**Background**

An operator of machine-tending cells loads round workpieces with small robot arms. It runs two shifts, up to ten grips a minute, and its own fitters do the repairs. It needs a pneumatic three-jaw centric gripper that fits straight onto the arm and takes the fingers it already owns.

**Goals**

- Hold workpieces of up to 2.9 kg from outside, with a total grip of 580 N at 6 bar.
- Move the three jaws in step, 6 mm each, and accept fingers up to 80 mm long.
- Open or close within 0.2 s.
- Tell the arm when the jaws are fully open and when they are fully closed, which means a missed workpiece.
- Keep the grip when the arm cuts the tool's current, as long as the air stays on.
- Let a fitter change seals, position sensors and air controls with hand tools.

**Constraints**

- Arm flange: ISO 9409-1-50-4-M6.
- Finger face on each jaw: two M4 threads 13 mm apart, each with a 6 H7 seat.
- Supply: one 6 mm air tube, at most 8 bar, and one eight-pole M8 lead with 24 V, 600 mA, two switched outputs and two inputs. No other line may run along the arm.
- Each jaw must also accept one of the operator's 8 mm inductive switches.
- Size: at most 120 mm high overall, with everything within 85 mm of the flange axis.
- Mass: at most 1.4 kg without fingers.
- Dry workshop, IP40. The outermost part must stand a knock of 150 N along the flange axis.
- Volume: 400 a year.
- The maker is a small-series machining shop. Its grinding wheel needs 2.5 mm of room above a face.

# The design

**Getting 580 N out of one piston**

The workpiece weighs 2.9 × 9.81 = 28 N. With steel fingers and a friction of 0.1, 580 N of grip holds 58 N, twice the weight. Each jaw therefore has to press with 193 N.

Three small cylinders could do that, each with a bore of about 20 mm, but they would still need a linkage to keep the jaws in step. I prefer one piston on the flange axis that pulls a wedge with three slanted hooks. Each hook runs in a T-slot in its jaw, so one part drives and synchronises all three, in both directions.

The slope trades force for height. At 45° the piston moves 6 mm and its force reaches the jaws unchanged, before friction. I take 6 mm of jaw for 8 mm of piston, a slope of 37° from the axis, which multiplies the force by 1.33 for 2 mm more stroke. With a 45 mm bore and a 14 mm stem, 6 bar pulls with 1,436 mm² × 0.6 = 862 N. That is 1,150 N at the jaws before friction, so the target needs half of it to arrive. A 40 mm bore would need two thirds. A 50 mm bore would leave 0.25 mm of wall beside the holes for the three M5 screws on their 56 mm circle.

Pressure under the piston closes the jaws and pressure above it opens them. The piston stops on the cover at one end and on the boss round the stem at the other. There is no cushion, so the wear test must show that both stops stand the blows at the final stroke, with the operator's heaviest fingers.

**A long finger tries to tilt its jaw**

At the tip of an 80 mm finger, 193 N acts 90 mm from the middle of the guide: 17.4 N·m. A plain T-guide has one shoulder a side to take it. In the same height I fit three trapezoidal ribs a side, 18 mm across. With the jaw open, 25 mm of rib is still engaged, and the peak pressure is 6 × 17,400 / (25² × 17.7) = 9.4 MPa if all ribs share, or about 28 MPa if one pair carries everything. Ball guides would run more easily, but they need rows of balls beside or above a jaw that is only 15.2 mm high.

Jaws and wedge are 16MnCr5, milled and case-hardened, because they slide under load all day. The wheel's 2.5 mm decides details here. The grooves in the hooks are 2.7 mm wide and can be ground. The gaps between the ribs are narrower, so only the outermost flanks are ground and the inner ones are lapped.

The housing is one piece of 7075 that holds both guides and cylinder, so no joint lies between them. It is turned and milled, its guides are shaved, its bores are fine-bored last, and it is hard-anodised.

If only one finger touches, the wedge is pushed sideways with the full 1,150 N. Counted alone, that force puts about 34 MPa on the 4 mm guide ring round the stem near the closed end. Near the open end the two guide rings are only 6 mm apart along the axis, and leverage raises that to about 73 MPa at 6 bar, or 97 MPa at 8 bar. The ring is rated at 100 MPa, and the axial part of the hook's force, about 15 mm off the axis, tips the wedge the other way and relieves it.

**One tube, and a grip that outlasts the current**

Valves at the arm's base would need two hoses to the gripper. With one tube allowed, the valves go into an adapter above the gripper, and the air reaches the gripper through drilled metal. Air enters a fitting on the connection box and passes a short pipe, a riser and a gallery under two 3/2 valves.

A single 5/2 valve with a return spring would also give a grip at rest. Two 3/2 valves are flat enough for a 30 mm adapter and use the arm's two outputs. The valve for closing is open at rest and the one for opening is shut at rest. With no current, the jaws grip. The larger room takes 1,590 mm² × 8 mm = 12.7 cm³, or 89 cm³ of free air at 6 bar. A 100 l/min valve passes that in about 0.05 s.

For the end positions, nine magnets in the piston's underside form a ring, so the piston may sit at any angle. Two 4 mm magnetic switches lie in slots along the housing. The one for "closed" reaches 12 mm above the cylinder cover, and the 20 mm neck between gripper and adapter is grooved to give it and its lead room. A held workpiece shows as neither switch on. For the operator's inductive switches, each jaw carries an adjustable steel cam under a clamp.

Both valves and both switches draw (2 × 2.9 + 2 × 0.24) / 24 = 0.26 A of the 0.6 A available.

**Making 400 a year**

Cover, neck, adapter and flange plate are milled aluminium; castings would still need every bore and seat machined. The connection box is curved, hollow and lightly loaded, so it is laser-sintered in PA12 without a mould. Its two lids are laser-cut sheet. The clamp halves are all alike, six to a gripper and 2,400 a year, and those justify a small mould in PA6-GF30. The piston is turned from 6061, and the plugs for the switch holes from POM bar.

**Putting it together and taking it apart**

The stem's guide ring and seal go into the housing first, then the jaws into their guides. The wedge enters from below, and its tapered hooks draw the jaws inward. The piston follows from the rear and is screwed to the stem, then the cover closes the cylinder. Three M5 screws from below clamp gripper, neck and adapter, and unevenly spaced dowels allow only one position.

The top plate levels the box on the air pipe before the box screws are tightened, so nothing pries at the pipe's nipple. The flange plate is bolted to the arm on its own, and four screws from below hold the unit to it. Taking those out exposes the valves. Taking out the three M5 screws leads to the cover and the piston's seal.

**Against the brief**

- Grip of 580 N: missed at the tip of an 80 mm finger, and to be tested with short ones. With friction of 0.1, hook and guide leave about 284 N a jaw, and tilt divides that by 1 + 2 × 0.1 × 90/17, which gives about 400 N in total. Longer jaws would help, but widen the head. The piston must therefore travel 12 mm for the same 6 mm of jaw: 3 × (287 / tan 32.3° − 29) / 2.06 = 619 N. That is 7% over on a guessed friction, so it must be measured at 80 mm. Closed, the hook would then stand at 2.5 + 12 = 14.5 mm, only 0.7 mm deep in a jaw 15.2 mm high. Jaw and head therefore have to grow by 4 mm, and guides, cams and switches have to be laid out again. The stroke costs height and 0.03 s of filling, and pushes the wedge sideways half as hard again: 2,300 N at 8 bar, 21 mm below the stem's guide ring. With the two rings 7.5 mm apart, the stem's must be 7 mm wide: 2,300 × (1 + 21/7.5) / (14 × 7) = 89 MPa.
- 2.9 kg: to be tested. The margin against slip is 2 at 580 N and 1.4 at 400 N, before the arm accelerates. At 1.4 it could drop on someone, so no gripper may be released without the longer stroke.
- 6 mm a jaw, in step: met, 8 × 0.75 = 6 mm, apart from 0.03 mm of play on each side of the hooks' flanges.
- 0.2 s: to be tested. Filling takes about 0.05 s, or 0.08 s with the longer stroke; valve response and exhaust come on top.
- End signals: to be tested, since the switching points are set on the bench.
- Grip without current: met while the air is on, since the closing valve is open at rest. Jaws that stand open then close too and could crush a hand, so the operator must be asked how the air is shut off and vented before anyone reaches in. Holding on when the air fails is missed: the grip is lost, and a falling workpiece could hurt someone. A check valve ahead of both valves must keep the air in, with a hand vent to be opened before anyone reaches in, since venting the tube would no longer empty the gripper. The riser is only 4.2 mm wide and its plug lies under the flange plate, so a place for both has to be worked out; how long the valve holds is to be tested.
- Repair: met for magnetic switches, valves and all seals but the stem's. Each valve has its own two-pole plug; if they shared a four-pole one, changing a valve would mean moving its contacts. Refitting the wedge after a change of the stem's seal needs a nest that holds the jaws 11.8 mm out. One must come with each gripper, but it isn't in the model yet. A damaged sensor socket has to be unsoldered.
- Arm flange: met, with four M6 on a 50 mm circle, a 31.5 mm spigot and a 6 mm pin.
- Finger face: met, with two M4 13 mm apart in 6 H7 seats.
- Supply: met, with one 6 mm tube, one eight-pin M8 plug, 0.26 of 0.6 A, and valves rated for 8 bar.
- Inductive switches: met only if the switch and the bend of its lead fit the 46 mm from the roof over the jaw, at height 17, to the adapter; the operator has yet to be asked for both lengths. Only two can be connected, in place of the magnetic switches.
- Height: met as drawn, 104 mm from finger face to arm face and 108.6 mm to the top of the air fitting, which stands beside the arm. The longer stroke adds about 4 mm for the wedge, 4 mm for the piston and 3 mm for the wider guide ring. That makes 119.6 mm, to be checked once it is drawn.
- Radius: met, 75.5 mm at the box.
- Mass: estimated at 1.2 kg, or 1.3 kg with the 11 mm that the longer stroke adds, to be weighed.
- IP40: to be tested with a 1 mm wire. The three 8.4 mm holes for inductive switches open onto the jaws and would miss it, so each is delivered with a plug. At 8.44 mm it is pressed in and leaves no gap, and beside the cam's nose (6.8 − 5.8) / 2 = 0.5 mm is left. The plug's lip lies under the sensor clamp, which comes off when a switch takes the plug's place.
- Knock of 150 N: to be tested. If the box screws take it alone, each upper one gains about 93 N, or 4 MPa under the head. The air pipe is screwed to the top plate, so its nipple takes a share too.
- Two shifts: wear life is to be tested. The guides are open, so they need regular grease.

**Still to be drawn**

The model that follows has none of these yet:

- Needed before release: 12 mm stroke with the wider stem ring, check valve with vent, nest to suit that stroke.

design.py (build123d, millimetres) builds the pieces and their assembly, and ends with product, the parts list, where each made piece names the folder of its shop programs. Its other words: bodies: what moves as one, the first standing still; joins: how the copies of a body hold; joints: a tree, each at 0 in the pose drawn; flexible: thin and springy; stops: copies that meet at the end of a range; loops: pins that close a linkage; cables: drawn only; order: each copy with the way it comes from, and how far; show: about six seconds of the product at work; stands: false if it is held, hung or bolted down; mounted: what a wall, door or bench holds; along: threaded on before the wire is fixed; hosted: borne by the machine named in part_of; part_of: the larger machine; in_place: wound, tied or threaded where it sits; carries: the load of its use; yearly: how many are made in a year; spec: the ratings, loads, sizes and flows of such a product; drives: what moves each axis; tools: tool points with their payload. Part 1 of 3:

FILE: design.py
"""Pneumatic three-jaw centric gripper, size 64, on a valve adapter for an ISO 9409-1-50-4-M6 arm flange."""
from math import copysign, cos, degrees, atan2, hypot, radians, sin, sqrt, tan

from build123d import *


# ---------------------------------------------------------------- threads and seals
PITCH = {2: 0.4, 2.5: 0.45, 3: 0.5, 4: 0.7, 5: 0.8, 6: 1}
TAP_DRILL = {2: 1.6, 2.5: 2.05, 3: 2.5, 4: 3.3, 5: 4.2, 6: 5}
CLEARANCE = {2: 2.2, 2.5: 2.8, 3: 3.4, 4: 4.5, 5: 5.5, 6: 6.6}
RUN_OUT = 1.6  # pitches of drilled hole beyond a blind thread
AIR_D = 2.5  # air passages
PORT_SEAL, PORT_SEAT_D, SEAT_DEEP = (3, 1), 5, 0.75  # face seals of 1 mm cord, squeezed by a quarter
PLUG_L, PLUG_THREAD, PLUG_SUNK = 5, 6.4, 0.1  # M5 grub screws that shut ports and drillings; the air passes beyond the thread's end
DOWEL_D, DOWEL_PRESS_D, DOWEL_SLIP_D, DOWEL_R, DOWEL_ANGLES = 4, 3.98, 4.03, 28, (80, -90)  # uneven, so the neck fits one way only
EDGE, MOUTH, LEAD_IN = 0.4, 0.3, 0.5  # broken edges; lead-in of bores, dowel holes and ribs; of spigots
WEAR_T, WEAR_PLAY, WEAR_GAP = 1.55, 0.1, 1  # split guide rings: depth of the groove, play along it, gap

# ---------------------------------------------------------------- drive
JAW_STROKE = 6
BORE_D, STEM_D, STROKE = 45, 14, 8  # at 6 bar the piston pushes with 954 N to open and pulls with 862 N to close
SLOPE = JAW_STROKE / STROKE
HOOK_ANGLE = degrees(atan2(JAW_STROKE, STROKE))
RUN = 0.05  # running clearance, taken off the shaft
LOBES, FLATS = (0, 120, 240), (60, 180, 300)  # jaw 1 lies along the gripper's own x
GRIPPER_TURN, BOX_TURN = -90, -110

# ---------------------------------------------------------------- housing (heights from the finger faces)
HEAD_D, BODY_D = 76, 65
FACE_Z, LEDGE_Z, BAND_Z, HOUSING_Z = 0.8, 14.7, 20.5, 38.5
HEAD_FLAT, BAND_FLAT, BODY_FLAT = 28.5, 32.7, 30.5
BEVEL_H, BEVEL_ANGLE = 3.2, 30
MOUNT_R, MOUNT_POCKET_D, MOUNT_L = 28, 10, 55  # three M5 on a 56 circle
SCALLOP_AT, SCALLOP_D = (29.8, -9.4), 9  # in the flat at 60 degrees
PUSHER_R, PUSHER_D, PUSHER_DEEP = 17.5, 6.6, 10  # guide holes for the optional sprung pusher
SLOT_W, SLOT_Z = 12.1, 15.45
RIB_Z, RIB_PITCH, RIB_COUNT, RIB_FLANK = 7, 3.25, 3, 14
RIB_LEVELS = [RIB_Z + k * RIB_PITCH for k in range(RIB_COUNT)]
GROOVE_ROOT, GROOVE_SPAN = 2.4, 18.4
CAM_WAY_W, CAM_WAY_Z = 6.8, 17
HOOK_WAY_W, HOOK_WAY_R, HOOK_WAY_Z, HOOK_WAY_CORNER, CENTRE_D = 10, 21.5, 18.4, 2.2, 15.2
FLOOR_Z, GUIDE_D, GUIDE_Z, GUIDE_BORE_D = 20.8, 21, 26.8, 14.2  # the stem's guide stands on the floor; only its ring touches the stem
STEM_RING_D, STEM_RING_W, STEM_RING_Z = STEM_D + 2 * WEAR_T, 4, 21.2
STEM_SEAL, STEM_GROOVE_D, STEM_GROOVE_W, STEM_SEAL_Z = (14, 1.5), 16.4, 2, 25
RAMP_Z, RAMP_H, RAMP_ANGLE = HOUSING_Z - SEAT_DEEP, 1.5, 20  # leads the piston's seal into the bore
RAMP_D = BORE_D + 2 * RAMP_H * tan(radians(RAMP_ANGLE))
COVER_SEAL, COVER_SEAT_D = (46, 1), 48.4
NOTCH_R, NOTCH_D = 32.7, 12  # way for an inductive switch
RECESS_W, RECESS_Z, RECESS_FLOOR, RECESS_CORNER = 24.6, 33, 27.6, 2.2
BARREL_D, BARREL_HOLE_D = 8, 8.4  # M8 inductive switch
HOLE_PLUG_L, HOLE_PLUG_GRIP, HOLE_PLUG_LIP_D, HOLE_PLUG_LIP = 3.3, 0.04, 10, 0.4  # shuts that hole until a switch is fitted; ends above the cam's way, its lip lies under the sensor clamp
DUST_Y, DUST_Z, DUST_SPOT_D, DUST_SPOT_R, DUST_THREAD = 8, 17.9, 4.4, 36.3, 4  # M2.5 for the optional dust cover
C_ANGLES, C_R, C_D, C_MOUTH, C_END_Z = (40, -40), 27.8, 4.2, 3.2, 7.5  # C-slots for 4 mm magnetic switches
C_ENTRY_D = 4.6
PURGE_FLAT, PURGE_Y, PURGE_Z, PURGE_DEEP = 300, -6.2, 17.6, 24.5
PORT_ANGLE, PORT_FLAT, PORT_FLAT_W, CLOSE_Z, OPEN_Z = 196, 32.2, 9, 23.3, 34.5  # M5 side ports
PORT_FLAT_Z = CLOSE_Z - PORT_FLAT_W / 2
PORT_HOLE_D, PORT_HOLE_Z, FLUTE_D, FLUTE_DEEP, FLUTE_Z = 2, 35.5, 8, 0.5, 35.8  # the opening port ends in a flute, clear of the passing seal
FEED_ANGLE, FEED_R, FEED_SLANT, FEED_L = 164, 27.5, 8, 16.5  # closing air down the cylinder wall
INLET_R, INLET_D, INLET_H = 20, 11, 1.2  # closing air enters by slits at the floor, below the seal's travel
COVER_SCREW_R, COVER_SCREW_ANGLES, COVER_THREAD = 27.5, (26, -26, 147, -147), 5.6
DOWEL_PRESSED, DOWEL_HOLE = 6, 7

# ---------------------------------------------------------------- centre cover
LID_D, LID_T, LID_RECESS_D = 25.8, 1.5, 26.4
LID_SCREW_R, LID_SCREW_L, LID_SINK_D, LID_HEAD_D, LID_THREAD = 10, 5, 5, 4.7, 4.2

# ---------------------------------------------------------------- jaw (x is the radius when closed)
JAW_W, JAW_H, JAW_IN, JAW_OUT = 12, 15.2, 6, 34.3
STEP_R, STEP_Z = 13.2, 2.5
RIB_SPAN, FLANK_PLAY, ROOT_W = 18, 0.03, 11.7  # the relieved roots between the ribs hold grease
# Ribs and T-slot are 60 HRC and finished after the quench. The shop's wheel needs 2.5 above a face, so the flanks between the ribs are lapped instead of ground
FINGER_R, FINGER_PITCH = 17.3, 13
FINGER_HOLES = (FINGER_R, FINGER_R + FINGER_PITCH)
SLEEVE_D, SLEEVE_DEEP, FINGER_THREAD = 6, 2.5, 7.5  # 6 H7 seats for centring sleeves, M4 below them
T_SLOT_W, T_NECK_W, HOOK_PLAY, LIP_PLAY = 9.7, 5.2, 0.03, 0.3

# ---------------------------------------------------------------- wedge hook
HOOK_W, HOOK_WEB, HOOK_FLANGE, HOOK_LIP = 9.4, 4.8, 2.6, 2.7
HOOK_FOOT_R, WEDGE_D, WEDGE_H, WEDGE_FILLET = 14.8, 40, 7.7, 3.2
HOOK_NOSE, HOOK_NOSE_ANGLE = 6.5, 20  # from there up the slope each flange tapers, and finds its T-slot
WEDGE_Z = STEP_Z + STROKE
STEM_RELIEF_D, STEM_RELIEF_W = 13.4, 1
END_SEAL, END_SEAT_D, STEM_THREAD = (7, 1), 9.2, 13.3

# ---------------------------------------------------------------- piston
PISTON_D, RIM_H, PISTON_H, HUB_D, STEM_SEAT = BORE_D - 0.3, 8, 11.5, 26, 1.5  # only its guide ring and seal touch the bore
END_GAP = 0.5  # at the rim, at either stop: lets the air spread
PISTON_Z = FLOOR_Z + END_GAP + STROKE
CUP_D, CUP_H = GUIDE_D + 1, GUIDE_Z - FLOOR_Z - END_GAP
PISTON_SEAL, PISTON_GROOVE_D, PISTON_GROOVE_W, PISTON_SEAL_Z = (41, 2), 41.6, 2.7, 2.55
PISTON_RING_D, PISTON_RING_W, PISTON_RING_Z = BORE_D - 2 * WEAR_T, 2.5, 5.95
PISTON_SCREW_L, PISTON_SCREW_SUNK = 16, 0.2  # the head stays clear of the cover
MAGNET_D, MAGNET_H, MAGNET_R, MAGNET_HOLE_D, MAGNET_COUNT = 4, 3, 17.9, 4.1, 9  # a ring, like poles up: the switches see it however the piston is turned
STEM_TOP = PISTON_Z + CUP_H + STEM_SEAT - WEDGE_Z

# ---------------------------------------------------------------- switch cam (z from its outer face)
CAM_W, CAM_H, CAM_L, CAM_R, CAM_Z = 8.7, 5.2, 3.5, 32, 13
CAM_NOSE_W, CAM_NOSE_H, CAM_FILLET = 5.8, 3.7, 1.1
CAM_NOSE_L = 2  # as set here it lies under the switch when closed; set 3 further in, when open
CAM_SCREW_Y, CAM_GRUB_Y, CAM_SINK_D, CAM_SINK, CAM_SCREW_L, CAM_GRUB_L = -1.8, 1.9, 4, 1.6, 8, 5
CAM_PLAY, CAM_FLOOR, CAM_THREAD = 0.1, 25.5, 6.7

# ---------------------------------------------------------------- sensor clamp, two like halves
CLAMP_W, CLAMP_H, CLAMP_T, CLAMP_Z, CLAMP_CORNER = 20, 11, 4.6, 26.5, 0.6
CLAMP_SCREW_Y, CLAMP_SCREW_L, CLAMP_SUNK, CLAMP_THREAD = 6.6, 12, 0.2, 3.8
CLAMP_PINCH, DRAFT = 0.2, 1
CLAMP_R = RECESS_FLOOR + CLAMP_T
BARREL_R = CLAMP_R + CLAMP_PINCH

# ---------------------------------------------------------------- cylinder cover and neck
COVER_T, COVER_SLOT_W = 4.5, 5
SPIGOT_D, SPIGOT_H = COVER_SEAL[0] - 2 * RUN, HOUSING_Z - PISTON_Z - RIM_H - END_GAP  # keeps the seal in its seat
HUB_ROOM_D, HUB_ROOM_H = HUB_D + 1, PISTON_H - RIM_H - END_GAP
COVER_SINK_D, COVER_SINK, COVER_SCREW_L = 6.5, 3.2, 6  # counterbore of DIN 974-1's width for M3
NECK_Z, NECK_H = HOUSING_Z + COVER_T, 20
NECK_GROOVE_R, NECK_GROOVE_D, NECK_ROUND = 31.3, 13, 1
NECK_POCKET_R, NECK_WEB, NECK_POCKET_X, NECK_POCKET_CORNER = 21, (-3, 11), 15, 4.5
CROSS_Z, CROSS_SPOT_D, CROSS_MOUTH, DROP_SLANT = 14, 6, 31.7, 22

# ---------------------------------------------------------------- adapter (x toward the box, z from its underside)
ADAPTER_Z, ADAPTER_D, ADAPTER_H = NECK_Z + NECK_H, 100, 30
LOBE_R, LOBE_W, LOBE_ROUND, LOBE_BLEND = 53.5, 79.4, 6, 4.5
FOOT_R, FOOT_BEVEL, FOOT_ANGLE, TAPER = 41, 1.4, 30, 33
BOSS_ANGLE, BOSS_ROUND, BOSS_BLEND = 39.5, 2.5, 3
FLANGE_SCREW_R, FLANGE_SCREW_ANGLES, FLANGE_SINK_D, FLANGE_SINK_Z, FLANGE_SCREW_L = 47, (45, 135, 225, 315), 10, 21, 16
ROOM_R, ROOM_FRONT, ROOM_FLOOR, ROOM_CORNER = 40, 36, 10, 8.5
AIR_Y, GALLERY_Z, GALLERY_SPOT_D, GALLERY_SPOT_X = 12.4, 3.8, 5.5, 51.2
RISER_X, PIPE_Z = 40.5, 21.8
WIRE_Y, WIRE_Z, WIRE_HOLE_D = -4, 22, 8
SILENCER_Z, SILENCER_SINK_D, SILENCER_X = 22, 12.5, 48.2  # sunk, with room for a socket
FLANGE_DOWEL_R, FLANGE_DOWEL_ANGLES = 46, (90, -75)  # uneven, so the unit fits its flange plate one way only
SHORT_DOWEL_L, LONG_DOWEL_L = 10, 16
BOX_SPOT_D, BOX_SPOT_X, BOX_THREAD = 5, 46.3, 7.4

# ---------------------------------------------------------------- valves (x from the supply port toward the coil)
VALVE_X = (19.8, 4.3)  # the front one, shut at rest, opens the jaws; the rear one, open at rest, closes them
VALVE_W, VALVE_H, VALVE_NOSE, VALVE_BODY, VALVE_END, COIL_Z = 15, 16, -8, 14, 36, 2.5
VALVE_OUTLET, VALVE_SCREWS, VALVE_SCREW_L, VALVE_THREAD = 7, ((-5, 4.5), (11, -4.5)), 20, 5.5
PLUNGER_D, PLUNGER_X, PLUNGER_L, PLUNGER_Z, PLUNGER_LIFT, ORIFICE_D = 6, 3, 29, 9, 1, 2

# ---------------------------------------------------------------- flange plate
FLANGE_Z, FLANGE_T, FLANGE_ROUND = ADAPTER_Z + ADAPTER_H, 8, 5
ARM_FACE_D, ARM_FACE_Z, ARM_SPIGOT_D, ARM_SPIGOT_H = 63, 11, 31.5, 3  # ISO 9409-1-50-4-M6
ARM_PCD, ARM_ANGLES, ARM_PIN_D, ARM_PIN_L, ARM_PRESS_D = 50, (45, 135, 225, 315), 6, 10, 5.98  # ISO 9409-1-50-4-M6
ARM_SINK_D, ARM_SINK_Z, ARM_SCREW_L, RELIEF_D, RELIEF_H, CORE_D, CORE_H = 11, 6.5, 12, 80, 4.5, 24, 11

# ---------------------------------------------------------------- connection box (x as the adapter's, z from its middle)
BOX_Z, BOX_R, BOX_W, BOX_H, BOX_CORNER, BOX_EDGE = 80.5, 75.5, 62, 25, 7, 0.6
BOX_SCREW_Y, BOX_SCREW_Z, BOX_SINK_D = 24.2, 5.5, 8.5
BOX_SEAT_X, BOX_SCREW_L = 56, 16
PLATE_W, PLATE_T, PLATE_GAP, PLATE_SCREW_L = 39.6, 2.5, 0.25, 6
PLATE_SCREWS = [(70, 16.7), (70, -16.7), (54, -16.7), (54, 16.7)]
TOP_SCREWS, PIPE_SCREW = PLATE_SCREWS[:3], (55.6, 16.2)  # the fourth screw draws the air pipe up against the plate
INSERT_D, INSERT_L, INSERT_HOLE, INSERT_BOSS_D = 3.5, 4, 5, 6.8  # the insert is drawn at its hole's size; its knurl is 0.4 larger and melts into the wall
BOX_WALL, BOX_ROOM_Y = 2, (-17.4, 14)
SOCKET_X, SOCKET_MID, SOCKET_PITCH = 62.5, -3.5, 15.8
SOCKET_Y = (SOCKET_MID - SOCKET_PITCH / 2, SOCKET_MID + SOCKET_PITCH / 2)
FITTING_HOLE_D = 10.2
LUG_W, LUG_H, PANEL_PLAY = 2.4, 2, 0.1  # a lug on each connector stands in a notch of its hole and takes the torque

# ---------------------------------------------------------------- air pipe (z from its shoulder toward the fitting)
PIPE_W, PIPE_L, PIPE_X, PIPE_PLAY, PIPE_THREAD = 12, 16, 50.5, 0.3, 4.3  # square bar, skimmed on top
PIPE_FLAT = BOX_Z + BOX_H / 2 - PLATE_T - ADAPTER_Z - PIPE_Z
PIPE_NECK_D, PIPE_NECK_L, NIPPLE_D, NIPPLE_L, PIPE_BORE_D = 9, 3, 7, 5.5, 3
PIPE_SEAL, PIPE_GROOVE_D, PIPE_GROOVE_W, PIPE_GROOVE_Z = (5, 1), 5.4, 1.4, -3.2

# ---------------------------------------------------------------- bought electrics and air parts
SOCKET_D, SOCKET_OUT, SOCKET_FLANGE_D, SOCKET_FLANGE_T, SOCKET_TAIL, NUT_AF, NUT_T = 9, 9.2, 11, 1.5, 3.5, 10.5, 1.6
PIN_D, PIN_L, PINS = 0.8, 2.6, {1: (1.7, 0), 3: (-1.7, 0), 4: (0, -1.7)}  # M8 A, three poles, IEC 61076-2-104: the pattern keys the plug
RING_D, RING_H, RING_GAP, RING_REACH, KNURLS, KNURL_ROWS, KNURL_DEEP = 9.9, 6.4, 1.9, 4.5, 28, 6, 0.1
GRIP_D, GRIP_L, BOOT_D, BOOT_L, BOOT_LIP_D, BOOT_LIP_H, BOOT_SLOTS = 8.4, 8.5, 7, 13, 7.7, 1.5, 5
GRIP_NECK_D, GRIP_NECK_L = 8.1, 3.3
ARM_PLUG_D, ARM_PLUG_OUT, ARM_PLUG_TAIL, ARM_NUT_AF = 8, 9.5, 4, 10
FITTING_D, FITTING_H, COLLAR_H, TUBE_D = 9.6, 15.8, 2.3, 6
STUD_L, STUD_THREAD = 4, 6  # M5 studs of fitting and silencer, which seal on their own rings
SWITCH_D, SWITCH_L, SWITCH_FLATS, SWITCH_SCREW_Z, SWITCH_SCREW_L = 4, 22, 2.9, 3, 3  # its flats pass the C-slot's mouth
SWITCH_Z = (33, 17.6)  # tips of the switches for closed and for open; each is on for the last 0.8 of the piston's travel
LEAD_D, WIRE_D = 2.1, 0.8
WIRE_SEAL_D, WIRE_SEAL_L, WIRE_COLLAR_D, WIRE_COLLAR_T, LEAD_OFFSETS, CORE_OFFSETS = 9, 5, 11, 1, (1.8, -1.8), (0.6, -0.6)
COIL_AT, COIL_R, STRAND_R, STRANDS, TIE_ANGLES = (-10.6, -42, 42.2), 16, 2.1, 5, (32, 248)
TIE_BUNDLE, TIE_W, TIE_T, TIE_HEAD = 6.5, 2.5, 1, (5, 4.7, 3.6)
BOARD_X, BOARD_Y, BOARD_T, BOARD_CORNER = (56.2, 71), (-15.5, 12), 1.6, 5.8  # the cut corners clear the bosses of the inserts
BOARD_Z = BOX_Z - BOX_H / 2 + PLATE_T + SOCKET_TAIL
PIN_HOLE_D, ARM_HEADER_AT, VALVE_HEADERS_AT = 1, (65.2, SOCKET_MID), [(59.9, WIRE_Y + y) for y in (2.5, -2.5)]
HEADER_T, HEADER_H, HEADER_PLUG_H, HEADER_GRIP = 2.9, 4.25, 6.3, 0.04  # JST SH, 1 mm pitch

UP, DOWN = (Align.CENTER, Align.CENTER, Align.MIN), (Align.CENTER, Align.CENTER, Align.MAX)
FAR = 120  # longer than any piece


# ================================================================ places
def polar(r, angle):
    return r * cos(radians(angle)), r * sin(radians(angle))


def turned(point, angle):
    c, s = polar(1, angle)
    return point[0] * c - point[1] * s, point[0] * s + point[1] * c


def radial(angle, r, y=0, z=0):
    """A place whose z points outward at that angle; its x is level and its y points up."""
    return Rot(0, 0, angle) * Plane((r, y, z), (0, 1, 0), (1, 0, 0)).location


def under(x, y, z):
    """A place whose z points down."""
    return Location((x, y, z), (180, 0, 0))


def hook_face(foot_z):
    """The slanted face of a hook whose foot is at that height: x runs up the slope, z out into the jaw."""
    return Plane((HOOK_FOOT_R, 0, foot_z), (JAW_STROKE, 0, STROKE), (STROKE, 0, -JAW_STROKE))


def valve_spot(valve_x, x, y=0):
    """A point of a valve's foot, in the adapter."""
    return valve_x + y, AIR_Y - x


OPEN_FEED, CLOSE_DROP = (turned(valve_spot(x, VALVE_OUTLET), BOX_TURN - GRIPPER_TURN) for x in VALVE_X)
CLOSE_FEED = polar(FEED_R, FEED_ANGLE)
CROSS_ANGLE = degrees(atan2(CLOSE_FEED[1] - CLOSE_DROP[1], CLOSE_FEED[0] - CLOSE_DROP[0]))
CROSS_END, CROSS_Y = turned(CLOSE_DROP, -CROSS_ANGLE)
FEED = Pos(*CLOSE_FEED, HOUSING_Z - SEAT_DEEP) * Rot(0, 0, FEED_ANGLE) * Rot(0, FEED_SLANT, 0)
DROP, DROP_L = Pos(*CLOSE_FEED) * Rot(0, 0, CROSS_ANGLE) * Rot(0, 180 - DROP_SLANT, 0), CROSS_Z / cos(radians(DROP_SLANT))
INLETS = [polar(INLET_R, a) for a in (FEED_ANGLE, PORT_ANGLE)]
FLUTE = polar(BORE_D / 2 + FLUTE_DEEP - FLUTE_D / 2, PORT_ANGLE)
MOUNTS = [polar(MOUNT_R, a) for a in FLATS]
DOWELS = [polar(DOWEL_R, a) for a in DOWEL_ANGLES]
COVER_SCREWS = [polar(COVER_SCREW_R, a) for a in COVER_SCREW_ANGLES]
LID_SCREWS = [polar(LID_SCREW_R, a) for a in FLATS]
MAGNETS = [polar(MAGNET_R, 360 * k / MAGNET_COUNT) for k in range(MAGNET_COUNT)]
ADAPTER_MOUNTS = [turned(p, GRIPPER_TURN - BOX_TURN) for p in MOUNTS]
ADAPTER_DOWELS = [turned(p, GRIPPER_TURN - BOX_TURN) for p in DOWELS]
FLANGE_SCREWS = [polar(FLANGE_SCREW_R, a) for a in FLANGE_SCREW_ANGLES]
FLANGE_DOWELS = [polar(FLANGE_DOWEL_R, a) for a in FLANGE_DOWEL_ANGLES]
ARM_SCREWS = [polar(ARM_PCD / 2, a) for a in ARM_ANGLES]
BOX_SCREWS = [(y, z) for y in (BOX_SCREW_Y, -BOX_SCREW_Y) for z in (BOX_SCREW_Z, -BOX_SCREW_Z)]
VALVE_HOLES = [valve_spot(v, *p) for v in VALVE_X for p in VALVE_SCREWS]
VALVE_INLETS = [valve_spot(v, 0) for v in VALVE_X]
VALVE_OUTLETS = [valve_spot(v, VALVE_OUTLET) for v in VALVE_X]
SIDE_PORTS = [radial(PORT_ANGLE, PORT_FLAT, 0, z) for z in (CLOSE_Z, OPEN_Z)]
PIPE_TAP = (PIPE_SCREW[1] - AIR_Y, PIPE_FLAT, PIPE_SCREW[0] - PIPE_X)
PIPE_IN_BOX = ADAPTER_Z + PIPE_Z - BOX_Z


def drilled_depth(d, deep):
    return deep + RUN_OUT * PITCH[d]


def tapped(d, deep):
    """A blind tapped hole that runs down from z = 0."""
    with BuildPart() as hole:
        Cylinder(d / 2, deep, align=DOWN)
        Cylinder(TAP_DRILL[d] / 2, drilled_depth(d, deep), align=DOWN)
    return hole.part


def sink(d, deep):
    """A round cut that runs down from z = 0."""
    with BuildPart() as hole:
        Cylinder(d / 2, deep, align=DOWN)
    return hole.part


def lead_in(d, size=EDGE):
    """The chamfer at the mouth of a hole that runs down from z = 0."""
    with BuildPart() as mouth:
        Cone(d / 2, d / 2 + size, size, align=DOWN)
    return mouth.part


def reamed(d, deep):
    """A fitting hole with its lead-in, which runs down from z = 0."""
    with BuildPart() as hole:
        Cylinder(d / 2, deep, align=DOWN)
        add(lead_in(d, MOUTH))
    return hole.part


# ================================================================ outlines
def head_outline(flat):
    with BuildSketch() as outline:
        Circle(HEAD_D / 2)
        RegularPolygon(flat, 3, major_radius=False, mode=Mode.INTERSECT)
    return outline.sketch


def body_outline():
    with BuildSketch() as outline:
        Circle(BODY_D / 2)
        RegularPolygon(BODY_FLAT, 3, major_radius=False, rotation=60, mode=Mode.INTERSECT)
        with PolarLocations(NOTCH_R, len(LOBES)):
            Circle(NOTCH_D / 2, mode=Mode.SUBTRACT)
    return outline.sketch


def open_slots(angles, r, width):
    """Round-ended slots that run outward from radius r."""
    with BuildSketch() as slots:
        for angle in angles:
            with Locations(Rot(0, 0, angle) * Pos(r + width / 2, 0)):
                SlotCenterToCenter(width, width)
    return slots.sketch


def cover_outline():
    with BuildSketch() as outline:
        add(body_outline())
        add(open_slots(C_ANGLES, C_R, COVER_SLOT_W), mode=Mode.SUBTRACT)
    return outline.sketch


def neck_outline():
    with BuildSketch() as outline:
        Circle(BODY_D / 2)
        with PolarLocations(NOTCH_R, len(LOBES)):
            Circle(NOTCH_D / 2, mode=Mode.SUBTRACT)
        with Locations(*[polar(NECK_GROOVE_R, a) for a in C_ANGLES]):
            Circle(NECK_GROOVE_D / 2, mode=Mode.SUBTRACT)
        fillet([v for v in outline.vertices() if abs(hypot(v.X, v.Y) - BODY_D / 2) < 0.01], NECK_ROUND)
    return outline.sketch


def neck_pockets():
    with BuildSketch() as pockets:
        Circle(NECK_POCKET_R)
        with Locations((0, sum(NECK_WEB) / 2)):
            Rectangle(FAR, NECK_WEB[1] - NECK_WEB[0], mode=Mode.SUBTRACT)
        with Locations((NECK_POCKET_X, 0)):
            Rectangle(FAR, FAR, align=(Align.MIN, Align.MAX), mode=Mode.SUBTRACT)
        fillet([v for v in pockets.vertices()], NECK_POCKET_CORNER)
    return pockets.sketch


def flank(y, play=0):
    """Half the height of a guide groove, y from the jaw's middle; less the play, that of a rib."""
    return GROOVE_ROOT / 2 - (y - SLOT_W / 2) * tan(radians(RIB_FLANK)) - play


def guide_points(width, root, span, top, play=0):
    """Corners (y, z) of the multi-tooth section: three trapezoidal ribs on each side."""
    side = [(width / 2, 0)]
    for z in RIB_LEVELS:
        foot = width if z == RIB_Z else root
        side += [(y / 2, z + way * flank(y / 2, play)) for y, way in ((foot, -1), (span, -1), (span, 1), (root, 1))]
    side.append((root / 2, top))
    return side + [(-y, z) for y, z in reversed(side)]


def jaw_section():
    with BuildSketch() as section:
        Polygon(*guide_points(JAW_W, ROOT_W, RIB_SPAN, JAW_H, FLANK_PLAY), align=None)
    return section.sketch


def port_flat_outline():
    with BuildSketch() as outline:
        with Locations(Rot(0, 0, PORT_ANGLE) * Pos(PORT_FLAT, 0)):
            RectangleRounded(2 * PORT_FLAT_W, 2 * PORT_FLAT_W, PORT_FLAT_W / 2, align=(Align.MIN, Align.CENTER))
    return outline.sketch


def hook_way_outline():
    with BuildSketch() as way:
        with PolarLocations(HOOK_WAY_R / 2, len(LOBES)):
            Rectangle(HOOK_WAY_R, HOOK_WAY_W)
        fillet([v for v in way.vertices() if hypot(v.X, v.Y) > HOOK_WAY_R], HOOK_WAY_CORNER)
        Circle(CENTRE_D / 2)
    return way.sketch


def wedge_outline():
    with BuildSketch() as arms:
        with PolarLocations(WEDGE_D / 2, len(LOBES)):
            Rectangle(WEDGE_D, HOOK_W)
        fillet([v for v in arms.vertices() if hypot(v.X, v.Y) < HOOK_W], WEDGE_FILLET)
        Circle(WEDGE_D / 2, mode=Mode.INTERSECT)
    return arms.sketch


def cam_outline():
    with BuildSketch() as outline:
        SlotOverall(CAM_W, CAM_H)
        Rectangle(CAM_NOSE_W, CAM_NOSE_H, align=(Align.CENTER, Align.MIN))
        fillet([v for v in outline.vertices() if 0 < v.Y < CAM_H / 2 and abs(abs(v.X) - CAM_NOSE_W / 2) < 0.01], CAM_FILLET)
    return outline.sketch


def cam_pocket_outline():
    with BuildSketch() as pocket:
        SlotOverall(CAM_W + 2 * CAM_PLAY, CAM_H + 2 * CAM_PLAY)
        Rectangle(CAM_WAY_W, CAM_H, align=(Align.CENTER, Align.MIN))
    return pocket.sketch


def adapter_outline():
    with BuildSketch() as outline:
        Circle(LOBE_R)
        Rectangle(FAR, LOBE_W, mode=Mode.INTERSECT)
        Circle(ADAPTER_D / 2)
        corners = lambda r: [v for v in outline.vertices() if abs(abs(v.Y) - LOBE_W / 2) < 0.01 and abs(hypot(v.X, v.Y) - r) < 0.01]
        fillet(corners(LOBE_R), LOBE_ROUND)
        fillet(corners(ADAPTER_D / 2), LOBE_BLEND)
    return outline.sketch


def boss_outline():
    with BuildSketch() as boss:
        Circle(LOBE_R)
        Polygon((0, 0), polar(FAR, -BOSS_ANGLE), polar(FAR, BOSS_ANGLE), align=None, mode=Mode.INTERSECT)
        fillet([v for v in boss.vertices() if v.X > 1 and abs(v.Y) > 1], BOSS_ROUND)
    return boss.sketch


def foot_outline():
    with BuildSketch() as foot:
        Circle(FOOT_R)
        add(boss_outline())
        fillet([v for v in foot.vertices() if abs(v.Y) > 1 and abs(hypot(v.X, v.Y) - FOOT_R) < 0.01], BOSS_BLEND)
    return foot.sketch


def room_outline():
    with BuildSketch() as room:
        Circle(ROOM_R)
        with Locations((ROOM_FRONT, 0)):
            Rectangle(FAR, FAR, align=(Align.MIN, Align.CENTER), mode=Mode.SUBTRACT)
        fillet([v for v in room.vertices() if v.X > 0], ROOM_CORNER)
    return room.sketch


def sector(inner, outer, y0, y1):
    """The part of a ring about the main axis that lies in front, between y0 and y1."""
    with BuildSketch() as part:
        Circle(outer)
        Circle(inner, mode=Mode.SUBTRACT)
        with Locations((0, y0)):
            Rectangle(FAR, y1 - y0, align=Align.MIN, mode=Mode.INTERSECT)
    return part.sketch


def plate_outline():
    with BuildSketch() as outline:
        add(sector(LOBE_R + PLATE_GAP, BOX_R, -PLATE_W / 2, PLATE_W / 2))
        fillet(outline.vertices(), BOX_EDGE)
    return outline.sketch


def keyed_hole(d, lug_d):
    with BuildSketch() as hole:
        Circle(d / 2 + PANEL_PLAY)
        Rectangle(lug_d / 2 + PANEL_PLAY, LUG_W + 2 * PANEL_PLAY, align=(Align.MAX, Align.CENTER))
    return hole.sketch


def socket_plate_outline():
    with BuildSketch() as outline:
        add(plate_outline())
        with Locations(*PLATE_SCREWS):
            Circle(CLEARANCE[2.5] / 2, mode=Mode.SUBTRACT)
        with Locations(*[(SOCKET_X, y) for y in SOCKET_Y]):
            add(keyed_hole(SOCKET_D, SOCKET_FLANGE_D), mode=Mode.SUBTRACT)
    return outline.sketch


def top_plate_outline():
    with BuildSketch() as outline:
        add(plate_outline())
        with Locations(*TOP_SCREWS, PIPE_SCREW):
            Circle(CLEARANCE[2.5] / 2, mode=Mode.SUBTRACT)
        with Locations((SOCKET_X, SOCKET_MID)):
            add(keyed_hole(ARM_PLUG_D, ARM_NUT_AF), mode=Mode.SUBTRACT)
        with Locations((SOCKET_X, AIR_Y)):
            Circle(FITTING_HOLE_D / 2, mode=Mode.SUBTRACT)
    return outline.sketch


def board_points():
    (x0, x1), (y0, y1), c = BOARD_X, BOARD_Y, BOARD_CORNER
    return [(x0, y0 + c), (x0 + c, y0), (x1 - c, y0), (x1, y0 + c), (x1, y1), (x0, y1)]


# ================================================================ gripper
def make_housing():
    bevel = BEVEL_H * tan(radians(BEVEL_ANGLE))
    with BuildPart() as housing:
        extrude(Pos(0, 0, FACE_Z) * head_outline(HEAD_FLAT), LEDGE_Z - FACE_Z)
        chamfer(housing.edges().group_by(Axis.Z)[0].filter_by(GeomType.CIRCLE), EDGE)
        extrude(Pos(0, 0, LEDGE_Z) * head_outline(BAND_FLAT), BAND_Z - LEDGE_Z)
        extrude(Pos(0, 0, BAND_Z) * body_outline(), HOUSING_Z - BAND_Z)

        # bevels, screw pockets and holes between the jaws
        for angle in FLATS:
            with BuildSketch(Plane.XZ.rotated((0, 0, angle))):
                Polygon((HEAD_FLAT - bevel, FACE_Z), (HEAD_FLAT, FACE_Z), (HEAD_FLAT, FACE_Z + BEVEL_H), align=None)
            extrude(amount=HEAD_D / 2, both=True, mode=Mode.SUBTRACT)
        extrude(open_slots(FLATS, MOUNT_R, MOUNT_POCKET_D), LEDGE_Z, mode=Mode.SUBTRACT)
        with Locations(turned(SCALLOP_AT, FLATS[0])):
            Cylinder(SCALLOP_D / 2, LEDGE_Z, align=UP, mode=Mode.SUBTRACT)
        with Locations(*MOUNTS):
            Cylinder(CLEARANCE[5] / 2, FAR, mode=Mode.SUBTRACT)
        with Locations(*[under(*polar(PUSHER_R, a), FACE_Z) for a in FLATS]):
            add(sink(PUSHER_D, PUSHER_DEEP), mode=Mode.SUBTRACT)
        with Locations(under(0, 0, FACE_Z)):
            add(sink(LID_RECESS_D, LID_T), mode=Mode.SUBTRACT)
        with Locations(*[under(*p, FACE_Z + LID_T) for p in LID_SCREWS]):
            add(tapped(2.5, LID_THREAD), mode=Mode.SUBTRACT)

        # multi-tooth guides, with the ways for cams and wedge above them
        for angle in LOBES:
            with BuildSketch(Plane(radial(angle, 0))):
                Polygon(*guide_points(SLOT_W, SLOT_W, GROOVE_SPAN, SLOT_Z), align=None)
                Rectangle(CAM_WAY_W, CAM_WAY_Z, align=(Align.CENTER, Align.MIN))
                with Locations((0, FACE_Z)):  # the slot's broken edges
                    Trapezoid(SLOT_W + 2 * MOUTH, MOUTH, 45, align=(Align.CENTER, Align.MIN))
            extrude(amount=HEAD_D, mode=Mode.SUBTRACT)
        extrude(hook_way_outline(), HOOK_WAY_Z, mode=Mode.SUBTRACT)

        # cylinder, stem guide and seal seats
        with BuildSketch(Plane.XZ):
            Polygon((0, HOUSING_Z), (COVER_SEAT_D / 2, HOUSING_Z), (COVER_SEAT_D / 2, RAMP_Z), (RAMP_D / 2, RAMP_Z), (BORE_D / 2, RAMP_Z - RAMP_H),
                    (BORE_D / 2, FLOOR_Z), (GUIDE_D / 2, FLOOR_Z), (GUIDE_D / 2, GUIDE_Z), (0, GUIDE_Z), align=None)
        revolve(axis=Axis.Z, mode=Mode.SUBTRACT)
        with Locations(under(0, 0, HOOK_WAY_Z)):
            add(reamed(GUIDE_BORE_D, GUIDE_Z - HOOK_WAY_Z), mode=Mode.SUBTRACT)
        with Locations((0, 0, STEM_RING_Z)):
            Cylinder(STEM_RING_D / 2, STEM_RING_W, mode=Mode.SUBTRACT)
        with Locations((0, 0, STEM_SEAL_Z)):
            Cylinder(STEM_GROOVE_D / 2, STEM_GROOVE_W, mode=Mode.SUBTRACT)
        with Locations(*[(*p, HOUSING_Z) for p in COVER_SCREWS]):
            add(tapped(3, COVER_THREAD), mode=Mode.SUBTRACT)
        with Locations(*[(*p, HOUSING_Z) for p in DOWELS]):
            add(reamed(DOWEL_PRESS_D, DOWEL_HOLE), mode=Mode.SUBTRACT)

        # over each jaw: recess for the sensor clamp, hole for the barrel, threads for a dust cover
        for angle in LOBES:
            with BuildSketch(Plane(radial(angle, RECESS_FLOOR, 0, BAND_Z))):
                RectangleRounded(RECESS_W, RECESS_Z - BAND_Z, RECESS_CORNER, align=(Align.CENTER, Align.MIN))
            extrude(amount=CLAMP_T * 2, mode=Mode.SUBTRACT)
            with BuildSketch(Plane(radial(angle, DUST_SPOT_R, 0, DUST_Z + DUST_SPOT_D / 2))):
                with Locations((DUST_Y, 0), (-DUST_Y, 0)):
                    SlotCenterToCenter(DUST_SPOT_D, DUST_SPOT_D, rotation=90)
            extrude(amount=CLAMP_T, mode=Mode.SUBTRACT)
        with Locations(*[(*polar(BARREL_R, a), BAND_Z) for a in LOBES]):
            add(sink(BARREL_HOLE_D, BAND_Z - LEDGE_Z), mode=Mode.SUBTRACT)
        with Locations(*[radial(a, RECESS_FLOOR, y, CLAMP_Z) for a in LOBES for y in (CLAMP_SCREW_Y, -CLAMP_SCREW_Y)]):
            add(tapped(2.5, CLAMP_THREAD), mode=Mode.SUBTRACT)
        with Locations(*[radial(a, DUST_SPOT_R, y, DUST_Z) for a in LOBES for y in (DUST_Y, -DUST_Y)]):
            add(tapped(2.5, DUST_THREAD), mode=Mode.SUBTRACT)
            add(lead_in(2.5), mode=Mode.SUBTRACT)

        # C-slots, each ending in a round entry
        for angle in C_ANGLES:
            with BuildSketch(Plane.XY.offset(C_END_Z).rotated((0, 0, angle))):
                with Locations((C_R, 0)):
                    Circle(C_D / 2)
                    Rectangle(HEAD_D / 2 - C_R, C_MOUTH, align=(Align.MIN, Align.CENTER))
            extrude(amount=HOUSING_Z, mode=Mode.SUBTRACT)
            with Locations(radial(angle, HEAD_D / 2, 0, C_END_Z)):
                add(sink(C_ENTRY_D, HEAD_D / 2 - C_R + C_ENTRY_D / 2), mode=Mode.SUBTRACT)

        # air: side ports, the direct feed to the closing room, the purge port
        extrude(Pos(0, 0, PORT_FLAT_Z) * port_flat_outline(), HOUSING_Z, mode=Mode.SUBTRACT)
        with Locations(*SIDE_PORTS):
            add(tapped(5, PLUG_THREAD), mode=Mode.SUBTRACT)
        with Locations(radial(PORT_ANGLE, PORT_FLAT, 0, PORT_HOLE_Z)):
            add(sink(PORT_HOLE_D, PORT_FLAT - BORE_D / 2 + 1), mode=Mode.SUBTRACT)
        with Locations((*FLUTE, FLUTE_Z)):
            Sphere(FLUTE_D / 2, mode=Mode.SUBTRACT)
            Cylinder(FLUTE_D / 2, FLUTE_D, align=UP, mode=Mode.SUBTRACT)
        with Locations(*[(*p, FLOOR_Z) for p in INLETS]):
            Cylinder(INLET_D / 2, INLET_H, align=UP, mode=Mode.SUBTRACT)
        with Locations((*CLOSE_FEED, HOUSING_Z)):
            add(sink(PORT_SEAT_D, SEAT_DEEP), mode=Mode.SUBTRACT)
        with Locations(FEED):
            Cylinder(AIR_D / 2, 2 * FEED_L, mode=Mode.SUBTRACT)
            with Locations((0, 0, -FEED_L)):
                Cone(0, AIR_D / 2, 0.3 * AIR_D, align=DOWN, mode=Mode.SUBTRACT)  # the drill's point
        with Locations(radial(PURGE_FLAT, BAND_FLAT, PURGE_Y, PURGE_Z)):
            add(tapped(5, PLUG_THREAD), mode=Mode.SUBTRACT)
            add(sink(AIR_D, PURGE_DEEP), mode=Mode.SUBTRACT)
    return housing.part


def make_jaw():
    face = hook_face(WEDGE_Z)
    with BuildPart() as jaw:
        extrude(radial(0, JAW_IN) * jaw_section(), JAW_OUT - JAW_IN)
        chamfer(jaw.faces().sort_by(Axis.X)[0].edges(), MOUTH)  # leads the ribs into their grooves
        Box(STEP_R, RIB_SPAN, STEP_Z, align=(Align.MIN, Align.CENTER, Align.MIN), mode=Mode.SUBTRACT)  # passes over the centre cover
        chamfer(jaw.faces().sort_by(Axis.Z)[0].edges(), MOUTH)

        # slanted T-slot for the hook: flange room, neck between the lips, and the room behind them
        with BuildSketch(Plane(face.origin, (0, 1, 0), face.x_dir)):
            with Locations((0, -HOOK_PLAY)):
                Rectangle(T_SLOT_W, HOOK_FLANGE + 2 * HOOK_PLAY, align=(Align.CENTER, Align.MIN))
                Rectangle(T_NECK_W, JAW_H, align=(Align.CENTER, Align.MIN))
            with Locations((0, HOOK_FLANGE + HOOK_LIP - LIP_PLAY)):
                Rectangle(T_SLOT_W, JAW_H, align=(Align.CENTER, Align.MIN))
        extrude(amount=JAW_H, both=True, mode=Mode.SUBTRACT)

        with Locations(*[under(x, 0, 0) for x in FINGER_HOLES]):
            add(reamed(SLEEVE_D, SLEEVE_DEEP), mode=Mode.SUBTRACT)
            add(tapped(4, FINGER_THREAD), mode=Mode.SUBTRACT)
        extrude(radial(0, CAM_FLOOR, 0, CAM_Z) * cam_pocket_outline(), JAW_OUT, mode=Mode.SUBTRACT)
        with Locations(radial(0, CAM_FLOOR, CAM_SCREW_Y, CAM_Z)):
            add(tapped(2, CAM_THREAD), mode=Mode.SUBTRACT)
    return jaw.part


def make_wedge_hook():
    with BuildPart() as wedge:
        extrude(wedge_outline(), WEDGE_H)
        for angle in LOBES:
            face = Plane(Rot(0, 0, angle) * hook_face(0).location)
            with BuildSketch(face):
                Rectangle(WEDGE_D, HOOK_W + 2)
            extrude(amount=WEDGE_H, mode=Mode.SUBTRACT)
            with BuildSketch(face.offset(-HOOK_FLANGE)):  # grooves for the jaw's lips
                with Locations((WEDGE_H / 2, (HOOK_WEB + HOOK_W) / 2), (WEDGE_H / 2, -(HOOK_WEB + HOOK_W) / 2)):
                    Rectangle(WEDGE_D / 2 + WEDGE_H, HOOK_W)
            extrude(amount=-HOOK_LIP, mode=Mode.SUBTRACT)
            with BuildSketch(face):
                for side in (1, -1):
                    with Locations(Location((HOOK_NOSE, side * HOOK_W / 2), -side * HOOK_NOSE_ANGLE)):
                        Rectangle(HOOK_W, HOOK_W, align=(Align.MIN, Align.MIN if side > 0 else Align.MAX))
            extrude(amount=-HOOK_FLANGE, mode=Mode.SUBTRACT)
        with BuildSketch(Plane.XZ):
            r, relief = (STEM_D - RUN) / 2, WEDGE_H + STEM_RELIEF_W
            Polygon((0, WEDGE_H), (STEM_RELIEF_D / 2, WEDGE_H), (STEM_RELIEF_D / 2, relief), (r, relief), (r, STEM_TOP - 2 * LEAD_IN), (r - EDGE, STEM_TOP), (0, STEM_TOP), align=None)
        revolve(axis=Axis.Z)
        with Locations((0, 0, STEM_TOP)):
            add(tapped(6, STEM_THREAD), mode=Mode.SUBTRACT)
            add(sink(END_SEAT_D, SEAT_DEEP), mode=Mode.SUBTRACT)
    return wedge.part


def make_piston():
    with BuildPart() as piston:
        Cylinder(PISTON_D / 2, RIM_H, align=UP)
        chamfer(piston.edges().filter_by(GeomType.CIRCLE), EDGE / 2)
        Cylinder(HUB_D / 2, PISTON_H, align=UP)  # stops on the cover
        Cylinder(CUP_D / 2, CUP_H, align=UP, mode=Mode.SUBTRACT)  # stops on the stem's guide
        for d, width, z in ((PISTON_GROOVE_D, PISTON_GROOVE_W, PISTON_SEAL_Z), (PISTON_RING_D, PISTON_RING_W, PISTON_RING_Z)):
            with BuildSketch(Plane.XY.offset(z)):
                Circle(BORE_D / 2)
                Circle(d / 2, mode=Mode.SUBTRACT)
            extrude(amount=width / 2, both=True, mode=Mode.SUBTRACT)
        with Locations(under(0, 0, CUP_H)):
            add(reamed(STEM_D, STEM_SEAT), mode=Mode.SUBTRACT)
        with Locations((0, 0, PISTON_H)):
            CounterSinkHole(CLEARANCE[6] / 2, 1.12 * 6 + PISTON_SCREW_SUNK, counter_sink_angle=90)
        with Locations(*[under(*p, 0) for p in MAGNETS]):
            add(sink(MAGNET_HOLE_D, MAGNET_H), mode=Mode.SUBTRACT)
    return piston.part


def make_cylinder_cover():
    with BuildPart() as cover:
        Cylinder(SPIGOT_D / 2, SPIGOT_H, align=DOWN)
        chamfer(cover.edges().sort_by(Axis.Z)[0], EDGE / 2)
        extrude(cover_outline(), COVER_T)
        with Locations(under(0, 0, -SPIGOT_H)):
            add(sink(HUB_ROOM_D, HUB_ROOM_H), mode=Mode.SUBTRACT)
        with Locations(*MOUNTS):
            Hole(CLEARANCE[5] / 2)
        with Locations(*[under(*p, 0) for p in DOWELS]):
            add(reamed(DOWEL_SLIP_D, COVER_T), mode=Mode.SUBTRACT)
        with Locations(*[(*p, COVER_T) for p in COVER_SCREWS]):
            CounterBoreHole(CLEARANCE[3] / 2, COVER_SINK_D / 2, COVER_SINK)
        with Locations((*OPEN_FEED, COVER_T), (*CLOSE_FEED, COVER_T)):
            CounterBoreHole(AIR_D / 2, PORT_SEAT_D / 2, SEAT_DEEP)
    return cover.part


def make_centre_cover():
    with BuildPart() as lid:
        Cylinder(LID_D / 2, LID_T, align=UP)
        with Locations(*[under(*p, 0) for p in LID_SCREWS]):
            CounterSinkHole(CLEARANCE[2.5] / 2, LID_SINK_D / 2, counter_sink_angle=90)
    return lid.part


def make_switch_cam():
    with BuildPart() as cam:
        with BuildSketch():
            SlotOverall(CAM_W, CAM_H)
        extrude(amount=-CAM_L)
        extrude(cam_outline(), -CAM_NOSE_L)
        with Locations((CAM_SCREW_Y, 0)):
            CounterBoreHole(CLEARANCE[2] / 2, CAM_SINK_D / 2, CAM_SINK)
        with Locations((CAM_GRUB_Y, 0)):
            Hole(2 / 2)  # M2
    return cam.part


def make_sensor_clamp():
    with BuildPart() as clamp:
        with BuildSketch():
            RectangleRounded(CLAMP_W, CLAMP_H, CLAMP_CORNER)
        extrude(amount=CLAMP_T, taper=DRAFT)
        chamfer(clamp.faces().sort_by(Axis.Z)[-1].edges(), EDGE / 2)
        with Locations(Location((0, 0, -CLAMP_PINCH), (90, 0, 0))):
            Cylinder(BARREL_D / 2, 2 * CLAMP_H, mode=Mode.SUBTRACT)
        with Locations((CLAMP_SCREW_Y, 0, CLAMP_T), (-CLAMP_SCREW_Y, 0, CLAMP_T)):
            CounterSinkHole(CLEARANCE[2.5] / 2, 1.12 * 2.5 + CLAMP_SUNK, counter_sink_angle=90)
    return clamp.part


def make_hole_plug():
    """Shuts the hole for an inductive switch: z = 0 is the hole's mouth."""
    with BuildPart() as plug:
        Cylinder((BARREL_HOLE_D + HOLE_PLUG_GRIP) / 2, HOLE_PLUG_L, align=DOWN)
        chamfer(plug.edges().sort_by(Axis.Z)[0], EDGE / 2)
        Cylinder(HOLE_PLUG_LIP_D / 2, HOLE_PLUG_LIP, align=UP)
    return plug.part


# ================================================================ neck, adapter and flange plate
def make_neck():
    with BuildPart() as neck:
        extrude(neck_outline(), NECK_H)
        chamfer(neck.edges().filter_by(Plane.XY), EDGE)
        extrude(neck_pockets(), NECK_H, mode=Mode.SUBTRACT)
        with Locations(*MOUNTS):
            Hole(CLEARANCE[5] / 2)
        with Locations(*[(*p, NECK_H) for p in DOWELS], *[under(*p, 0) for p in DOWELS]):
            add(reamed(DOWEL_SLIP_D, NECK_H / 2), mode=Mode.SUBTRACT)
        with Locations((*OPEN_FEED, NECK_H)):
            CounterBoreHole(AIR_D / 2, PORT_SEAT_D / 2, SEAT_DEEP)
        with Locations((*CLOSE_DROP, NECK_H)):
            CounterBoreHole(AIR_D / 2, PORT_SEAT_D / 2, SEAT_DEEP, depth=NECK_H - CROSS_Z)
        with Locations(DROP):  # slants, so that it leaves the cross drilling beyond the plug's thread
            Cylinder(AIR_D / 2, 2 * DROP_L, mode=Mode.SUBTRACT)
        with Locations(radial(CROSS_ANGLE, CROSS_MOUTH, CROSS_Y, CROSS_Z)):  # carries the closing air to the cylinder wall
            add(tapped(5, PLUG_THREAD), mode=Mode.SUBTRACT)
            add(sink(TAP_DRILL[5], CROSS_MOUTH - CROSS_END + AIR_D), mode=Mode.SUBTRACT)
            Cylinder(CROSS_SPOT_D / 2, PLUG_L, align=UP, mode=Mode.SUBTRACT)
    return neck.part


def cone_r(z):
    """The radius of the adapter's cone at that height."""
    return FOOT_R + z * tan(radians(TAPER))


def adapter_skin():
    with BuildPart() as skin:
        with Locations((0, 0, -2 * BOSS_BLEND)):
            Cone(cone_r(-2 * BOSS_BLEND), cone_r(ADAPTER_H), ADAPTER_H + 2 * BOSS_BLEND, rotation=(0, 0, 180), align=UP)
        extrude(Pos(0, 0, -2 * BOSS_BLEND) * boss_outline(), ADAPTER_H + 2 * BOSS_BLEND)
        fillet([e for e in skin.edges() if 0 < e.center().Z < ADAPTER_H - 1 and e.center().X > 0 and abs(hypot(e.center().X, e.center().Y) - cone_r(e.center().Z)) < 0.01], BOSS_BLEND)
        extrude(adapter_outline(), ADAPTER_H, mode=Mode.INTERSECT)
        add(foot_bevel(), mode=Mode.SUBTRACT)
    return skin.part


def foot_bevel():
    """What the shallow bevel round the adapter's foot takes away."""
    wide = 2 * FOOT_BEVEL
    high = wide * tan(radians(FOOT_ANGLE))
    with BuildPart() as foot:
        extrude(offset(foot_outline(), wide - FOOT_BEVEL, mode=Mode.PRIVATE), high)
        sole = foot.faces().sort_by(Axis.Z)[0]
        chamfer(sole.edges(), wide, high - 0.01, reference=sole)
    with BuildPart() as bevel:
        Cylinder(FAR, high - 0.1, align=UP)
        add(foot.part, mode=Mode.SUBTRACT)
    return bevel.part

def make_adapter():
    with BuildPart() as adapter:
        add(adapter_skin())
        extrude(Pos(0, 0, ROOM_FLOOR) * room_outline(), ADAPTER_H, mode=Mode.SUBTRACT)
        with Locations(*[under(*p, 0) for p in FLANGE_SCREWS]):
            CounterBoreHole(CLEARANCE[5] / 2, FLANGE_SINK_D / 2, FLANGE_SINK_Z)
        with Locations(*ADAPTER_MOUNTS):
            Hole(5 / 2)  # M5
        with Locations(*[under(*p, 0) for p in ADAPTER_DOWELS], *[(*p, ADAPTER_H) for p in FLANGE_DOWELS]):
            add(reamed(DOWEL_PRESS_D, DOWEL_HOLE), mode=Mode.SUBTRACT)

        # supply: seat of the air pipe, riser, gallery, and the ports and screws of both valves
        with Locations(radial(0, PIPE_X, AIR_Y, PIPE_Z)):
            Cylinder(PIPE_NECK_D / 2 + PIPE_PLAY, PIPE_NECK_L, align=UP, mode=Mode.SUBTRACT)
            add(reamed(NIPPLE_D, NIPPLE_L + 1), mode=Mode.SUBTRACT)
            add(sink(PIPE_BORE_D, PIPE_X - RISER_X), mode=Mode.SUBTRACT)
        with Locations((RISER_X, AIR_Y, ADAPTER_H)):
            add(tapped(5, PLUG_THREAD), mode=Mode.SUBTRACT)
            add(sink(TAP_DRILL[5], ADAPTER_H - GALLERY_Z - 1), mode=Mode.SUBTRACT)
        with Locations(radial(0, GALLERY_SPOT_X, AIR_Y, GALLERY_Z)):
            Cylinder(GALLERY_SPOT_D / 2, PLUG_L, align=UP, mode=Mode.SUBTRACT)
            add(tapped(5, PLUG_THREAD), mode=Mode.SUBTRACT)
            add(sink(TAP_DRILL[5], GALLERY_SPOT_X - VALVE_X[1] + AIR_D / 2), mode=Mode.SUBTRACT)
        with Locations(*[(*p, ROOM_FLOOR) for p in VALVE_INLETS]):
            CounterBoreHole(AIR_D / 2, PORT_SEAT_D / 2, SEAT_DEEP, depth=ROOM_FLOOR - GALLERY_Z)
        with Locations(*[(*p, ROOM_FLOOR) for p in VALVE_OUTLETS]):
            CounterBoreHole(AIR_D / 2, PORT_SEAT_D / 2, SEAT_DEEP, depth=ROOM_FLOOR)
        with Locations(*[(*p, ROOM_FLOOR) for p in VALVE_HOLES]):
            add(tapped(2.5, VALVE_THREAD), mode=Mode.SUBTRACT)

        # exhaust at the back; wires and box screws in front
        with Locations(radial(180, SILENCER_X, 0, SILENCER_Z)):
            Cylinder(SILENCER_SINK_D / 2, LOBE_R - SILENCER_X, align=UP, mode=Mode.SUBTRACT)
            add(tapped(5, STUD_THREAD), mode=Mode.SUBTRACT)
            add(sink(TAP_DRILL[5], SILENCER_X - ROOM_R + 1), mode=Mode.SUBTRACT)
        with Locations(radial(0, LOBE_R, WIRE_Y, WIRE_Z)):
            add(sink(WIRE_HOLE_D, LOBE_R - ROOM_FRONT), mode=Mode.SUBTRACT)
        with Locations(*[radial(0, BOX_SPOT_X, y, BOX_Z - ADAPTER_Z + z) for y, z in BOX_SCREWS]):
            Cylinder(BOX_SPOT_D / 2, PLUG_L, align=UP, mode=Mode.SUBTRACT)
            add(tapped(4, BOX_THREAD), mode=Mode.SUBTRACT)
    return adapter.part


def make_flange_plate():
    with BuildPart() as plate:
        extrude(adapter_outline(), FLANGE_T)
        fillet(plate.faces().sort_by(Axis.Z)[-1].edges(), FLANGE_ROUND)
        chamfer(plate.faces().sort_by(Axis.Z)[0].edges(), EDGE / 2)
        Cylinder(ARM_FACE_D / 2, ARM_FACE_Z, align=UP)
        Cylinder((ARM_SPIGOT_D - RUN / 2) / 2, ARM_FACE_Z + ARM_SPIGOT_H, align=UP)
        chamfer(plate.faces().sort_by(Axis.Z)[-1].edges(), LEAD_IN)
        Cylinder(RELIEF_D / 2, RELIEF_H, align=UP, mode=Mode.SUBTRACT)
        Cylinder(CORE_D / 2, CORE_H, align=UP, mode=Mode.SUBTRACT)
        with Locations(*[under(*p, 0) for p in ARM_SCREWS]):
            CounterBoreHole(CLEARANCE[6] / 2, ARM_SINK_D / 2, ARM_SINK_Z)
        with Locations((ARM_PCD / 2, 0, ARM_FACE_Z)):
            add(reamed(ARM_PRESS_D, ARM_FACE_Z), mode=Mode.SUBTRACT)
        with Locations(*FLANGE_SCREWS):
            Hole(5 / 2)  # M5
        with Locations(*[under(*p, 0) for p in FLANGE_DOWELS]):
            add(reamed(DOWEL_SLIP_D, SHORT_DOWEL_L - DOWEL_PRESSED + 1), mode=Mode.SUBTRACT)
    return plate.part


# ================================================================ connection box
def make_box():
    inner = BOX_H / 2 - PLATE_T
    with BuildPart() as box:
        with BuildSketch(Plane.YZ):
            RectangleRounded(BOX_W, BOX_H, BOX_CORNER)
        extrude(amount=FAR)
        Cylinder(BOX_R, FAR, mode=Mode.INTERSECT)
        with Locations(*[radial(0, BOX_SEAT_X, y, z) for y, z in BOX_SCREWS]):
            Cylinder(BOX_SINK_D / 2, FAR, align=UP, mode=Mode.SUBTRACT)
            add(sink(CLEARANCE[4], BOX_SEAT_X), mode=Mode.SUBTRACT)
        fillet(box.faces().sort_by(Axis.X)[-1].edges(), BOX_EDGE)
        Cylinder(LOBE_R, FAR, mode=Mode.SUBTRACT)
        with Locations((0, 0, inner), under(0, 0, -inner)):
            Box(2 * FAR, PLATE_W + 2 * PLATE_GAP, BOX_H, align=UP, mode=Mode.SUBTRACT)

        # room for the board and the leads
        with BuildSketch(Plane.XY.offset(-inner)):
            add(sector(LOBE_R + BOX_WALL, BOX_R - BOX_WALL, *BOX_ROOM_Y))
            with Locations(*PLATE_SCREWS):
                Circle(INSERT_BOSS_D / 2, mode=Mode.SUBTRACT)
        extrude(amount=BOX_H, mode=Mode.SUBTRACT)

        # channel of the air pipe; window for the valves' leads
        with BuildSketch(Plane(radial(0, PIPE_X + PIPE_L + PIPE_PLAY, AIR_Y, PIPE_IN_BOX - PIPE_W / 2 - PIPE_PLAY))):
            Rectangle(PIPE_W + 2 * PIPE_PLAY, BOX_H, align=(Align.CENTER, Align.MIN))
        extrude(amount=-BOX_R / 2, mode=Mode.SUBTRACT)
        with BuildSketch(Plane(radial(0, LOBE_R + 2 * BOX_WALL, WIRE_Y, ADAPTER_Z + WIRE_Z - BOX_Z))):
            RectangleRounded(WIRE_HOLE_D, WIRE_HOLE_D - 2, 1)
        extrude(amount=-BOX_R / 2, mode=Mode.SUBTRACT)
        with Locations(*[(*p, inner) for p in TOP_SCREWS], *[under(*p, -inner) for p in PLATE_SCREWS]):
            add(sink(INSERT_D, INSERT_HOLE), mode=Mode.SUBTRACT)
    return box.part


def make_socket_plate():
    with BuildPart() as plate:
        extrude(socket_plate_outline(), PLATE_T)
    return plate.part


def make_top_plate():
    with BuildPart() as plate:
        extrude(top_plate_outline(), PLATE_T)
    return plate.part
